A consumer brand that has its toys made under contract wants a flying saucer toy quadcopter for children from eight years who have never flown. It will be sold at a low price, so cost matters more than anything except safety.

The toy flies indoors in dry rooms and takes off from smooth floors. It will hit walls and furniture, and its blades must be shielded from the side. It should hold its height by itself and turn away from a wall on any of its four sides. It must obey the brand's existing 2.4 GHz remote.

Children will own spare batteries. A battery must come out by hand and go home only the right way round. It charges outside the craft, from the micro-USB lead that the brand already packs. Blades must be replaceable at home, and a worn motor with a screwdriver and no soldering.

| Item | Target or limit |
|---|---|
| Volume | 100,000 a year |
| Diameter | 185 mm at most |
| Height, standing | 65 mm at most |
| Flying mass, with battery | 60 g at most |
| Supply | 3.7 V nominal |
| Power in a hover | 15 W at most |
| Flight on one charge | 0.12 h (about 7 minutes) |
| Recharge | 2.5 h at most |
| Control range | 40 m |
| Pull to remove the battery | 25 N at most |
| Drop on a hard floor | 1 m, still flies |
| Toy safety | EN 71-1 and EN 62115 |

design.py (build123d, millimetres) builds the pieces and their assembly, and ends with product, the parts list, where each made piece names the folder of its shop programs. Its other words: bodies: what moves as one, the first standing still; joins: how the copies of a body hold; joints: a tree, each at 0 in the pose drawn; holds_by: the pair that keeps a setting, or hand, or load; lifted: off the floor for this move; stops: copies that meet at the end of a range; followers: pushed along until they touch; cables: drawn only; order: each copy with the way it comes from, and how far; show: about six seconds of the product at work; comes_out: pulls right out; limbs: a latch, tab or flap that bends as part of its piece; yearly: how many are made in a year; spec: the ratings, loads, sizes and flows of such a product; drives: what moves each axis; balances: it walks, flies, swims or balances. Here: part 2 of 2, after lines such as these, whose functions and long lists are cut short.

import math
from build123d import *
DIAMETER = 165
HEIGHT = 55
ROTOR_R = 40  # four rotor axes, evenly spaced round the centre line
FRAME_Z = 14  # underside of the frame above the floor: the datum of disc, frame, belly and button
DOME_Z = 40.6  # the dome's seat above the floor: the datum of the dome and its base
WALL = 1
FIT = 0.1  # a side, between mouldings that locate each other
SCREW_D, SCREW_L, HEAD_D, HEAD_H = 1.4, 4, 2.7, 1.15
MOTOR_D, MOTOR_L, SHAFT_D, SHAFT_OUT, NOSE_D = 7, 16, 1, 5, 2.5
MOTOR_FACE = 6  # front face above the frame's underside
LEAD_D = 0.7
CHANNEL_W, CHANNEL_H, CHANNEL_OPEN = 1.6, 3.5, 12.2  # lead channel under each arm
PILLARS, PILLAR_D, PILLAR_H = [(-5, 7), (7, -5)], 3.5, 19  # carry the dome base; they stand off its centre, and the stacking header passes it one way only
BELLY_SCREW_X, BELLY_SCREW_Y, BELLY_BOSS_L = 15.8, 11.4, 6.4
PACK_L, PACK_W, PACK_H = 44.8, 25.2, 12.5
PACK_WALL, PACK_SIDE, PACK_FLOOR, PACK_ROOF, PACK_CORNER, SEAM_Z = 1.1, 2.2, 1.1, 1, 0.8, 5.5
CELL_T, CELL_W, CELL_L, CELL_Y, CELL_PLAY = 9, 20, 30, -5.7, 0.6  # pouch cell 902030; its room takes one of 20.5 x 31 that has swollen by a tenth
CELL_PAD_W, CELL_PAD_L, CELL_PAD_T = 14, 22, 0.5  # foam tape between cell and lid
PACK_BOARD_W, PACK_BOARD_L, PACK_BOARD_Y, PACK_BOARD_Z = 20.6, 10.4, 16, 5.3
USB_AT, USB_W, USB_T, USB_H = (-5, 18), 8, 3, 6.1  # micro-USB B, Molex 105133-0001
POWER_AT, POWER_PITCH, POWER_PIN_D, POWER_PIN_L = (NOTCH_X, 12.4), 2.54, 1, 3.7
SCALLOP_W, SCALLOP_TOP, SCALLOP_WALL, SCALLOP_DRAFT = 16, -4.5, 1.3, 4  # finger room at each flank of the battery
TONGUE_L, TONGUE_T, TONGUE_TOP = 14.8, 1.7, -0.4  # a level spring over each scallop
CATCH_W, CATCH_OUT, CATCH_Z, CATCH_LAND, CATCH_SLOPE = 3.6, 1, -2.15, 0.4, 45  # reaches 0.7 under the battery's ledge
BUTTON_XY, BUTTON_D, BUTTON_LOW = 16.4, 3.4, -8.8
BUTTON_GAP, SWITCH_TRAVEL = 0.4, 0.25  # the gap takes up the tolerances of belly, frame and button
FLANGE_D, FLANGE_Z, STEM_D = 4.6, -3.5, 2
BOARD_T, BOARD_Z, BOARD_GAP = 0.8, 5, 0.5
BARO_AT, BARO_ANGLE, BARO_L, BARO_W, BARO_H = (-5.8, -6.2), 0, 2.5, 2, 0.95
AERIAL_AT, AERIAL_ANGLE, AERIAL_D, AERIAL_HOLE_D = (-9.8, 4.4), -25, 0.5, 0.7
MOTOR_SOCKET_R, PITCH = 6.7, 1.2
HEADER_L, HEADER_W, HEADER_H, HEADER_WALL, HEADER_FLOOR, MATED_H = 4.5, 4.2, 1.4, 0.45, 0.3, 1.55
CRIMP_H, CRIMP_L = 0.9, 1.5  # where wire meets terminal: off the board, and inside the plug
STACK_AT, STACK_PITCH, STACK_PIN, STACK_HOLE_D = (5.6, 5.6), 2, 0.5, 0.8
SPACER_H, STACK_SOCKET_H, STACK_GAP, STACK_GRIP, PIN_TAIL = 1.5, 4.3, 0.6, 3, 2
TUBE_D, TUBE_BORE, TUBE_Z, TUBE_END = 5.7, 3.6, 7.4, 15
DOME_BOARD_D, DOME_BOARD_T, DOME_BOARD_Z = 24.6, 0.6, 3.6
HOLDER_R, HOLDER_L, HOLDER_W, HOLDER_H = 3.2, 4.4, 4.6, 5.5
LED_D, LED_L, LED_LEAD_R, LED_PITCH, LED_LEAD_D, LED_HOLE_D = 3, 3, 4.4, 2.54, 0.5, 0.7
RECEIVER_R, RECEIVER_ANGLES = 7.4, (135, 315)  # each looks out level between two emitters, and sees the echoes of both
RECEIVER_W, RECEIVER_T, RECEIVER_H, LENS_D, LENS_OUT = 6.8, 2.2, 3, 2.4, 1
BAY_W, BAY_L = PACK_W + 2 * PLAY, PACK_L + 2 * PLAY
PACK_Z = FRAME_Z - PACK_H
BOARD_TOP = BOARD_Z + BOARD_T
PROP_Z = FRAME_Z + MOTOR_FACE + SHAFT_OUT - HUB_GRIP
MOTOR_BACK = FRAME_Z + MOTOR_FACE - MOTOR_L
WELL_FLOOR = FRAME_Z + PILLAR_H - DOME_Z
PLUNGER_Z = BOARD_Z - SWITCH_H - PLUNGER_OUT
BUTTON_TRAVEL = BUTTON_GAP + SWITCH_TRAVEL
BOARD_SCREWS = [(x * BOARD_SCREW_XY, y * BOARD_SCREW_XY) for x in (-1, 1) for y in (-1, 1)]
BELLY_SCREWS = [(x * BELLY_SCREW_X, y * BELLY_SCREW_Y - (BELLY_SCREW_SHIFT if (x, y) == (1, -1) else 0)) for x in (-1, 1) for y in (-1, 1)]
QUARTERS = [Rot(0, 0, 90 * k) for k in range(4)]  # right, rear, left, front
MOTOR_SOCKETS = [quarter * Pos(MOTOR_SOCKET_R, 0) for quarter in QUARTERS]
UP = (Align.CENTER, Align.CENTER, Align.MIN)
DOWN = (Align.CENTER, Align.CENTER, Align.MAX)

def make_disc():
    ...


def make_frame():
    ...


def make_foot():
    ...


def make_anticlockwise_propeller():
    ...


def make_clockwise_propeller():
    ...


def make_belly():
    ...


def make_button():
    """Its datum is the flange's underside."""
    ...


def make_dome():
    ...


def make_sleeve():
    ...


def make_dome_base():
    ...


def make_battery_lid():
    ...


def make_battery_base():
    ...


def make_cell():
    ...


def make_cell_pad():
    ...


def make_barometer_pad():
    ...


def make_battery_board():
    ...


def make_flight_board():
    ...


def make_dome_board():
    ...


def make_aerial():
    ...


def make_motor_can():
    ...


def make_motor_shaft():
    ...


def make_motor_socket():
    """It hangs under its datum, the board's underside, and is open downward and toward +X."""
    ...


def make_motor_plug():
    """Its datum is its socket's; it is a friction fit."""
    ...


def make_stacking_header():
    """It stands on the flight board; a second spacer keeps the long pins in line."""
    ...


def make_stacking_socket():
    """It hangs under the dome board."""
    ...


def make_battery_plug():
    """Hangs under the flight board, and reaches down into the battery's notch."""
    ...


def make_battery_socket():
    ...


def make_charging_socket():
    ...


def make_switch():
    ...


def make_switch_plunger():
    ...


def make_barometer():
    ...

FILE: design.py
def make_emitter():
    """It looks along +X out of its black holder; its datum is the middle of the dome board's top."""
    rise = TUBE_Z - DOME_BOARD_Z - DOME_BOARD_T
    with BuildPart() as emitter:
        with Locations(Plane.YZ.offset(HOLDER_R + HOLDER_L).location * Pos(0, rise)):
            Cylinder(LED_D / 2, LED_L, align=UP)
        fillet(emitter.edges().group_by(Axis.X)[-1], LED_D / 2 - FIT)
        with Locations((HOLDER_R, 0)):
            Box(HOLDER_L, HOLDER_W, HOLDER_H, align=(Align.MIN, Align.CENTER, Align.MIN))
        with Locations((LED_LEAD_R, 0)):
            with GridLocations(0, LED_PITCH, 1, 2):
                Cylinder(LED_LEAD_D / 2, PIN_TAIL, align=DOWN)
    return emitter.part


def make_receiver():
    """Its two lenses look along +X; its datum is the foot of its back."""
    with BuildPart() as receiver:
        Box(RECEIVER_T, RECEIVER_W, RECEIVER_H, align=(Align.MIN, Align.CENTER, Align.MIN))
        with BuildSketch(Plane.YZ.offset(RECEIVER_T)):
            with Locations((0, RECEIVER_H / 2)):
                with GridLocations(RECEIVER_W / 2, 0, 2, 1):
                    Circle(LENS_D / 2)
        extrude(amount=LENS_OUT)
        fillet(receiver.edges().group_by(Axis.X)[-1], LENS_OUT - FIT)
    return receiver.part


def make_screw():
    with BuildPart() as screw:
        with BuildSketch(Plane.XZ):
            Polygon((0, -SCREW_L), (0.15, -SCREW_L), (SCREW_D / 2, 1.1 - SCREW_L), (SCREW_D / 2, 0), (HEAD_D / 2, 0), (HEAD_D / 2, 0.65), (0.95, HEAD_H), (0, HEAD_H), align=None)
        revolve(axis=Axis.Z)
        with BuildSketch(Plane.XY.offset(HEAD_H)):
            Rectangle(1.5, 0.35)
            Rectangle(0.35, 1.5)
        extrude(amount=-0.7, mode=Mode.SUBTRACT)
    return screw.part


# Places in the craft
FRAME = Pos(0, 0, FRAME_Z)
ON_BOARD = Pos(0, 0, FRAME_Z + BOARD_TOP)
DOME = Pos(0, 0, DOME_Z)
PACK = Pos(0, 0, PACK_Z)
ON_PACK_BOARD = Pos(0, 0, PACK_Z + PACK_BOARD_Z + BOARD_T)
RIGHT, REAR, LEFT, FRONT = PODS = [quarter * Pos(ROTOR_R, 0) for quarter in QUARTERS]
MOTOR = Pos(0, 0, FRAME_Z + MOTOR_FACE)
PROPELLER = Pos(0, 0, PROP_Z) * Rot(0, 0, 90)
UNDER_BOARD = Pos(0, 0, FRAME_Z + BOARD_Z)
ON_DOME_BOARD = DOME * Pos(0, 0, DOME_BOARD_Z + DOME_BOARD_T)


def cable(place, points, finish, d=LEAD_D):
    """A wire on the airframe through points, each with its heading, given about that place."""
    turn = Rot(place.orientation)
    return {"d": d, "finish": finish, "through": [["airframe", list((place * Pos(*at)).position), list((turn * Pos(*way)).position)] for at, way in points]}


def motor_lead(quarter, side, finish):
    """From the brush cap round in the foot, up beside the can, and along the arm straight into its plug."""
    y, pin_y, bend = side * LEAD_D / 2, side * PITCH / 2, 3.6 * LEAD_D
    riser, run = ROTOR_R - (MOTOR_D + LEAD_D) / 2 - FIT, FRAME_Z + CHANNEL_H - LEAD_D
    start, mouth, crimp = riser + 2 * bend, MOTOR_SOCKET_R + HEADER_L / 2, FRAME_Z + BOARD_Z - CRIMP_H
    up, down, inward = (0, 0, 1), (0, 0, -1), (-1, 0, 0)
    return cable(quarter, [
        ((start, y, MOTOR_BACK + 0.4), down), ((riser + bend, y, MOTOR_BACK + 0.4 - bend), inward), ((riser, y, MOTOR_BACK + 0.4), up),
        ((riser, y, run - bend), up), ((riser - bend, y, run), inward), ((CHANNEL_OPEN + WALL, y, run), inward),
        ((mouth, pin_y, crimp), inward), ((mouth - CRIMP_L, pin_y, crimp), inward),
    ], finish)


if __name__ == "__main__":
    can, shaft, foot, screw, emitter = make_motor_can(), make_motor_shaft(), make_foot(), make_screw(), make_emitter()
    anticlockwise, clockwise = make_anticlockwise_propeller(), make_clockwise_propeller()
    motor_socket, motor_plug, receiver, sleeve = make_motor_socket(), make_motor_plug(), make_receiver(), make_sleeve()
    assembly = Compound(children=[
        FRAME * make_frame(),  # Frame-1
        FRAME * make_disc(),  # Disc-1
        FRAME * make_belly(),  # Belly-1
        *[pod * foot for pod in PODS],  # Foot
        *[pod * MOTOR * can for pod in (RIGHT, LEFT)],  # Anticlockwise motor
        *[pod * MOTOR * shaft for pod in (RIGHT, LEFT)],  # Anticlockwise shaft
        *[pod * PROPELLER * anticlockwise for pod in (RIGHT, LEFT)],  # Anticlockwise propeller
        *[pod * MOTOR * can for pod in (REAR, FRONT)],  # Clockwise motor
        *[pod * MOTOR * shaft for pod in (REAR, FRONT)],  # Clockwise shaft
        *[pod * PROPELLER * clockwise for pod in (REAR, FRONT)],  # Clockwise propeller
        UNDER_BOARD * make_flight_board(),  # Flight board-1
        *[UNDER_BOARD * place * motor_socket for place in MOTOR_SOCKETS],  # Motor socket
        *[UNDER_BOARD * place * motor_plug for place in MOTOR_SOCKETS],  # Motor plug
        ON_BOARD * Pos(*STACK_AT) * make_stacking_header(),  # Stacking header-1
        DOME * Pos(*STACK_AT, DOME_BOARD_Z) * make_stacking_socket(),  # Stacking socket-1
        ON_BOARD * Pos(*BARO_AT) * Rot(0, 0, BARO_ANGLE) * make_barometer(),  # Barometer-1
        ON_BOARD * Pos(*BARO_AT) * make_barometer_pad(),  # Barometer pad-1
        ON_BOARD * Pos(*AERIAL_AT) * Rot(0, 0, AERIAL_ANGLE) * make_aerial(),  # Aerial-1
        FRAME * Pos(*POWER_AT, BOARD_Z) * make_battery_plug(),  # Battery plug-1
        FRAME * Pos(BUTTON_XY, BUTTON_XY, BOARD_Z) * Rot(0, 0, 45) * make_switch(),  # Switch-1
        FRAME * Pos(BUTTON_XY, BUTTON_XY, PLUNGER_Z) * make_switch_plunger(),  # Switch plunger-1
        FRAME * Pos(BUTTON_XY, BUTTON_XY, FLANGE_Z) * make_button(),  # Button-1
        DOME * make_dome_base(),  # Dome base-1
        DOME * Pos(0, 0, DOME_BOARD_Z) * make_dome_board(),  # Dome board-1
        *[ON_DOME_BOARD * quarter * emitter for quarter in QUARTERS],  # Emitter
        *[ON_DOME_BOARD * Rot(0, 0, angle) * Pos(RECEIVER_R, 0) * receiver for angle in RECEIVER_ANGLES],  # Receiver
        *[DOME * quarter * Pos(HOLDER_R + HOLDER_L, 0, TUBE_Z) * Rot(0, 90, 0) * sleeve for quarter in QUARTERS],  # Sleeve
        DOME * make_dome(),  # Dome-1
        PACK * make_battery_lid(),  # Battery lid-1
        PACK * make_battery_base(),  # Battery base-1
        PACK * Pos(0, CELL_Y, PACK_FLOOR + CELL_PAD_T) * make_cell(),  # Cell-1
        PACK * Pos(0, CELL_Y, PACK_FLOOR) * make_cell_pad(),  # Cell pad-1
        PACK * Pos(0, 0, PACK_BOARD_Z) * make_battery_board(),  # Battery board-1
        ON_PACK_BOARD * Pos(*POWER_AT) * make_battery_socket(),  # Battery socket-1
        ON_PACK_BOARD * Pos(*USB_AT) * make_charging_socket(),  # Charging socket-1
        *[ON_BOARD * Pos(*at) * screw for at in BOARD_SCREWS],  # Screw
        *[FRAME * Pos(*at, -BELLY_BOSS_L - WALL) * Rot(180, 0, 0) * screw for at in BELLY_SCREWS],  # Screw
        *[DOME * Pos(*at, WELL_FLOOR + WALL) * screw for at in PILLARS],  # Screw
    ])

ABOVE, BELOW = [0, 0, 1], [0, 0, -1]
ROTORS = [("right", RIGHT, "Anticlockwise", 1), ("left", LEFT, "Anticlockwise", 2), ("rear", REAR, "Clockwise", 1), ("front", FRONT, "Clockwise", 2)]
ANTICLOCKWISE_MOTOR = "coreless motor 7 x 16, shaft 1, 3.7 V 1.8 A, 55000 rpm, anticlockwise, black and white leads"
CLOCKWISE_MOTOR = "coreless motor 7 x 16, shaft 1, 3.7 V 1.8 A, 55000 rpm, clockwise, red and blue leads"
SWITCH = "tactile switch 3 x 2.5 x 1.6, surface mount, 1.6 N"
BATTERY = ["Battery lid-1", "Battery base-1", "Cell-1", "Cell pad-1", "Battery board-1", "Battery socket-1", "Charging socket-1"]
BUTTON_AT = [BUTTON_XY, BUTTON_XY, FRAME_Z + FLANGE_Z]


def copies(name, first, last):
    return [f"{name}-{k}" for k in range(first, last + 1)]


def spin(right, left, rear, front):
    """Turns of each rotor since the start."""
    return {f"{name} rotor": 360 * turns for name, turns in (("right", right), ("left", left), ("rear", rear), ("front", front))}


product = {
    "name": "Flying saucer toy quadcopter",
    "yearly": 100000,
    "pieces": {
        "Frame": {"folder": "frame", "material": "ABS", "finish": "black plastic"},
        "Disc": {"folder": "disc", "material": "foam", "finish": "#353535 foam"},
        "Belly": {"folder": "belly", "material": "ABS", "finish": "black plastic"},
        "Foot": {"folder": "foot", "material": "PP", "finish": "black plastic"},
        "Anticlockwise propeller": {"folder": "anticlockwise_propeller", "material": "PP", "finish": "black plastic"},
        "Clockwise propeller": {"folder": "clockwise_propeller", "material": "PP", "finish": "black plastic"},
        "Button": {"folder": "button", "material": "ABS", "finish": "black plastic"},
        "Dome": {"folder": "dome", "material": "PC", "finish": "smoked clear"},
        "Dome base": {"folder": "dome_base", "material": "ABS", "finish": "black plastic"},
        "Sleeve": {"folder": "sleeve", "material": "rubber EPDM", "finish": "black rubber"},
        "Battery lid": {"folder": "battery_lid", "material": "ABS", "finish": "black plastic"},
        "Battery base": {"folder": "battery_base", "material": "ABS", "finish": "black plastic"},
        "Flight board": {"folder": "flight_board", "material": "FR4", "finish": "green"},
        "Dome board": {"folder": "dome_board", "material": "FR4", "finish": "black"},
        "Battery board": {"folder": "battery_board", "material": "FR4", "finish": "green"},
        "Barometer pad": {"folder": "barometer_pad", "material": "foam", "finish": "black foam"},  # open-celled, so that the barometer breathes through it
        "Cell pad": {"folder": "cell_pad", "material": "foam", "finish": "black foam"},
        "Aerial": {"folder": "aerial", "material": "copper", "finish": "copper"},
        "Anticlockwise motor": {"bought": ANTICLOCKWISE_MOTOR, "material": "steel, nickel plated", "finish": "nickel", "grams": 2.5},
        "Anticlockwise shaft": {"bought": ANTICLOCKWISE_MOTOR, "material": "stainless steel", "finish": "steel", "grams": 0.15},
        "Clockwise motor": {"bought": CLOCKWISE_MOTOR, "material": "steel, nickel plated", "finish": "nickel", "grams": 2.5},
        "Clockwise shaft": {"bought": CLOCKWISE_MOTOR, "material": "stainless steel", "finish": "steel", "grams": 0.15},
        "Cell": {"bought": "lithium polymer pouch cell 902030, 3.7 V, 500 mAh, 25 C, solder tabs", "material": "cell in aluminium foil", "finish": "aluminium", "grams": 11},
        "Motor socket": {"bought": "wire-to-board connector, header Molex Pico-EZmate 78171-0002, 1.2 mm, 2 way, surface mount, 2.5 A", "material": "LCP", "finish": "black plastic", "grams": 0.04},
        "Motor plug": {"bought": "wire-to-board connector, keyed plug Molex Pico-EZmate 78172-0002 with crimp terminals for AWG 28, 2 way, 2.5 A", "material": "LCP", "finish": "black plastic", "grams": 0.03},
        "Stacking header": {"bought": "board stacking pin header 2 x 2, 2 mm pitch, two spacers, 19.5 mm stack, 1 A", "material": "PA6", "finish": "black plastic", "grams": 0.26},
        "Stacking socket": {"bought": "pin socket 2 x 2, 2 mm pitch, 4.3 high, 1 A", "material": "PA6", "finish": "black plastic", "grams": 0.11},
        "Battery plug": {"bought": "board plug with two gilt 1 mm pins at 2.54, 9 A", "material": "PA6", "finish": "black plastic", "grams": 0.2},
        "Battery socket": {"bought": "board socket for two 1 mm pins at 2.54, 9 A", "material": "PA6", "finish": "black plastic", "grams": 0.15},
        "Charging socket": {"bought": "micro-USB B socket Molex 105133-0001, upright", "material": "stainless steel", "finish": "nickel", "grams": 0.3},
        "Switch": {"bought": SWITCH, "material": "PA6", "finish": "steel", "grams": 0.02},
        "Switch plunger": {"bought": SWITCH, "material": "PA6", "finish": "black plastic", "grams": 0.01},
        "Barometer": {"bought": "barometer BMP280, 2 x 2.5", "material": "steel", "finish": "nickel", "grams": 0.01},
        "Emitter": {"bought": "infrared LED 3 mm in a black right-angle holder with a closed back, 940 nm, 1.3 V 20 mA 0.03 W", "material": "PA6", "finish": "black plastic", "grams": 0.15},
        "Receiver": {"bought": "infrared receiver TSOP75238, 38 kHz, side-looking, 50 degrees each way, surface mount", "material": "epoxy", "finish": "#20243a plastic", "grams": 0.08},
        "Screw": {"bought": "TAPPING 1.4x4"},
    },
    "bodies": {
        "airframe": ["Frame-1"],
        **{f"{name} rotor": [f"{hand} shaft-{k}", f"{hand} propeller-{k}"] for name, pod, hand, k in ROTORS},
        "button": ["Button-1"],
        "plunger": ["Switch plunger-1"],
        "battery": BATTERY,
    },
    "joins": [
        *[[f"{hand} motor-{k}", "Frame-1", "press"] for name, pod, hand, k in ROTORS],
        *[[f"{hand} motor-{k}", f"Foot-{PODS.index(pod) + 1}", "press"] for name, pod, hand, k in ROTORS],
        *[[f"{hand} propeller-{k}", f"{hand} shaft-{k}", "press"] for name, pod, hand, k in ROTORS],
        *[[foot, "Frame-1", "snap"] for foot in copies("Foot", 1, 4)],
        *[[part, "Flight board-1", "solder"] for part in [*copies("Motor socket", 1, 4), "Stacking header-1", "Battery plug-1", "Switch-1", "Barometer-1", "Aerial-1"]],
        *[[part, "Dome board-1", "solder"] for part in [*copies("Emitter", 1, 4), *copies("Receiver", 1, 2), "Stacking socket-1"]],
        *[[part, "Battery board-1", "solder"] for part in ["Cell-1", "Battery socket-1", "Charging socket-1"]],
        *[[f"Motor plug-{k}", f"Motor socket-{k}", "press"] for k in (1, 2, 3, 4)],  # crimped on the leads, held by friction and unplugged by hand
        *[[sleeve, "Dome-1", "press"] for sleeve in copies("Sleeve", 1, 4)],
        ["Disc-1", "Frame-1", "press"],  # on the eight barbed pegs
        ["Barometer pad-1", "Flight board-1", "glue"],  # by its rim only, clear of the barometer's vent
        ["Cell pad-1", "Cell-1", "glue"],
        ["Cell pad-1", "Battery lid-1", "glue"],
        ["Dome-1", "Dome base-1", "snap"],
        ["Battery base-1", "Battery lid-1", "snap"],
    ],
    "joints": [
        *[{"name": f"{name} rotor", "type": "hinge", "on": "airframe", "moves": f"{name} rotor", "at": list((pod * MOTOR).position), "axis": ABOVE if hand == "Anticlockwise" else BELOW} for name, pod, hand, k in ROTORS],
        {"name": "button", "type": "slide", "on": "airframe", "moves": "button", "at": BUTTON_AT, "axis": ABOVE, "range": [0, BUTTON_TRAVEL], "holds_by": "hand"},
        {"name": "switch", "type": "slide", "on": "airframe", "moves": "plunger", "at": [BUTTON_XY, BUTTON_XY, FRAME_Z + PLUNGER_Z], "axis": ABOVE, "range": [0, SWITCH_TRAVEL]},
        {"name": "battery", "type": "slide", "on": "airframe", "moves": "battery", "at": [0, 0, FRAME_Z], "axis": BELOW, "range": [0, PACK_H], "comes_out": True, "lifted": True, "holds_by": ["right tongue", "Battery base-1"]},
    ],
    "limbs": [
        {"name": name, "of": "Belly-1", "box": [[min(xs), min(ys), SCALLOP_TOP - FIT], [max(xs), max(ys), 0]], "at": [side * (BAY_W + TONGUE_T) / 2, ys[0], FRAME_Z + CATCH_Z], "axis": BELOW, "range": [0, 4.5]}
        for name, side in (("right tongue", 1), ("left tongue", -1))
        for xs, ys in [((side * (BAY_W / 2 - CATCH_OUT - FIT), side * (BAY_W / 2 + TONGUE_T + FIT)), (side * (FIT - SCALLOP_W / 2), side * (TONGUE_L + FIT - SCALLOP_W / 2)))]
    ],
    "followers": [
        *[{"joint": name, "between": [name, "Battery base-1"], "toward": -1} for name in ("right tongue", "left tongue")],
        {"joint": "switch", "between": ["Switch plunger-1", "Button-1"], "toward": -1},  # by the switch's own spring
    ],
    "stops": [
        {"joint": "button", "at": 0, "between": ["Button-1", "Belly-1"]},
        {"joint": "button", "at": BUTTON_TRAVEL, "between": ["Button-1", "Switch plunger-1"]},
        {"joint": "switch", "at": SWITCH_TRAVEL, "between": ["Switch plunger-1", "Switch-1"]},
        {"joint": "battery", "at": 0, "between": ["Battery base-1", "Frame-1"]},
    ],
    # Direct drive, 0.64 mN m an ampere, 22 g of thrust at 1.8 A and 38000 rpm. A hover of the 53 g craft takes 13.3 g and 1.1 A a rotor, a little over the rating.
    # With the sag of cell and switches, full throttle lifts about 1.5 times its weight on a full cell and 1.25 times at 3.7 V.
    "drives": [{"joint": f"{name} rotor", "by": [f"{hand} motor-{k}", f"{hand} shaft-{k}"], "rated": 0.00065, "peak": 0.0011, "speed": 38000 * 6} for name, pod, hand, k in ROTORS],
    "balances": True,
    # Supply rails
    #   VBAT, 3.7 V, 3.5 A in a hover (four times 1.1 A at 80% duty) and 7.2 A at most at full throttle: cell, its tabs, the battery board,
    #     battery socket and plug, the flight board's plane and its 5 milliohm shunt. The DW01A opens its two MOSFETs at about 12 A; a 15 A fuse backs it up.
    #   VBUS, 5 V, 0.3 A: the charging socket, which feeds a TP4054 charger on the battery board while the module is out; a lamp shows through the notch until it is full.
    #   +2V8, 80 mA: the flight board's regulator, which the button starts and the controller holds on or lets go.
    # Loads and inputs
    #   Each motor, 1.8 A at full throttle: VBAT and a low-side CSD16301Q2 with a flyback diode, through its two leads and keyed 2.5 A plug. No brakes or encoders.
    #   Gyro, accelerometer and barometer: on the flight board, +2V8 and I2C. The aerial is soldered beside the radio.
    #   Dome board with four emitters, two receivers and four lamps: +2V8, ground, data and lamp line through the stacking header.
    #   Stop: the controller takes the gates low on the remote's stop key or the button; without +2V8 their resistors hold all four motors off.
    #   Blocked rotor: it draws 3 A more than its throttle asks; the controller sees that on the shunt and stops all four motors within 0.2 s.
    "cables": [
        *[motor_lead(quarter, side, f"{colour} plastic") for quarter, pair in zip(QUARTERS, 2 * [("white", "black"), ("red", "blue")]) for side, colour in zip((-1, 1), pair)],
    ],
    "order": [
        {"put": ["Frame-1"]},
        {"group": "flight controller", "steps": [
            {"put": ["Flight board-1"]},
            {"put": ["Barometer-1"], "from": ABOVE, "travel": 5},
            {"put": ["Switch-1", "Switch plunger-1"], "from": BELOW, "travel": 5},
            {"put": [*copies("Motor socket", 1, 4), "Battery plug-1"], "from": BELOW, "travel": 5},
            {"put": ["Stacking header-1", "Aerial-1"], "from": ABOVE, "travel": 5},
            {"put": ["Barometer pad-1"], "from": ABOVE, "travel": 5},
        ]},
        {"put": ["@flight controller"], "from": ABOVE, "travel": 35},
        {"put": copies("Screw", 1, 4), "from": ABOVE, "travel": 10},
        # each motor goes in from below; its leads are pressed into the open channel, and its plug straight up into the socket
        *[step for name, pod, hand, k in ROTORS for step in (
            {"put": [f"{hand} motor-{k}", f"{hand} shaft-{k}"], "from": BELOW, "travel": 25},
            {"put": [f"Motor plug-{PODS.index(pod) + 1}"], "from": BELOW, "travel": 8},
        )],
        {"put": copies("Foot", 1, 4), "from": BELOW, "travel": 15},
        {"group": "belly and button", "steps": [
            {"put": ["Belly-1"]},
            {"put": ["Button-1"], "from": ABOVE, "travel": 12},
        ]},
        {"put": ["@belly and button"], "from": BELOW, "travel": 15},
        {"put": copies("Screw", 5, 8), "from": BELOW, "travel": 10},
        {"put": ["Disc-1"], "from": ABOVE, "travel": 30},
        {"put": ["Dome base-1"], "from": ABOVE, "travel": 20},
        {"put": copies("Screw", 9, 10), "from": ABOVE, "travel": 20},
        {"group": "sensor head", "steps": [
            {"put": ["Dome board-1"]},
            {"put": copies("Receiver", 1, 2), "from": ABOVE, "travel": 5},
            {"put": copies("Emitter", 1, 4), "from": ABOVE, "travel": 8},
            {"put": ["Stacking socket-1"], "from": BELOW, "travel": 5},
        ]},
        {"put": ["@sensor head"], "from": ABOVE, "travel": 10},
        {"put": ["Dome-1"], "from": ABOVE, "travel": 15},
        *[{"put": [sleeve], "from": list((quarter * Pos(1, 0)).position), "travel": 10} for sleeve, quarter in zip(copies("Sleeve", 1, 4), QUARTERS)],
        {"put": [f"{hand} propeller-{k}" for name, pod, hand, k in ROTORS], "from": ABOVE, "travel": 20},
        {"group": "cell and board", "steps": [
            {"put": ["Battery board-1"]},
            {"put": ["Battery socket-1", "Charging socket-1"], "from": ABOVE, "travel": 5},
            {"put": ["Cell-1"], "from": BELOW, "travel": 12},
        ]},
        {"group": "battery module", "steps": [
            {"put": ["Battery lid-1"]},
            {"put": ["Cell pad-1"], "from": ABOVE, "travel": 10},
            {"put": ["@cell and board"], "from": ABOVE, "travel": 10},
            {"put": ["Battery base-1"], "from": ABOVE, "travel": 12},
        ]},
        {"put": ["@battery module"], "from": BELOW, "travel": 15},
    ],
    "show": [
        {"move": {"button": BUTTON_TRAVEL}, "seconds": 0.3},
        {"move": {"button": 0}, "light": True, "seconds": 0.3},
        {"move": spin(2, 2, 2, 2), "seconds": 1},
        {"move": spin(7, 7, 7, 7), "seconds": 1.2, "steady": True},
        {"move": spin(10, 12, 11, 11), "seconds": 1, "steady": True},
        {"move": spin(14, 16, 16, 14), "seconds": 1, "steady": True},
        {"move": spin(19, 21, 19, 17), "seconds": 1, "steady": True},
        {"move": spin(20, 22, 20, 18), "seconds": 0.6},
    ],
    "spec": {"size": [DIAMETER, DIAMETER, HEIGHT], "grams": 50, "volts": 3.7, "watts": 15, "run_hours": 0.12},
}
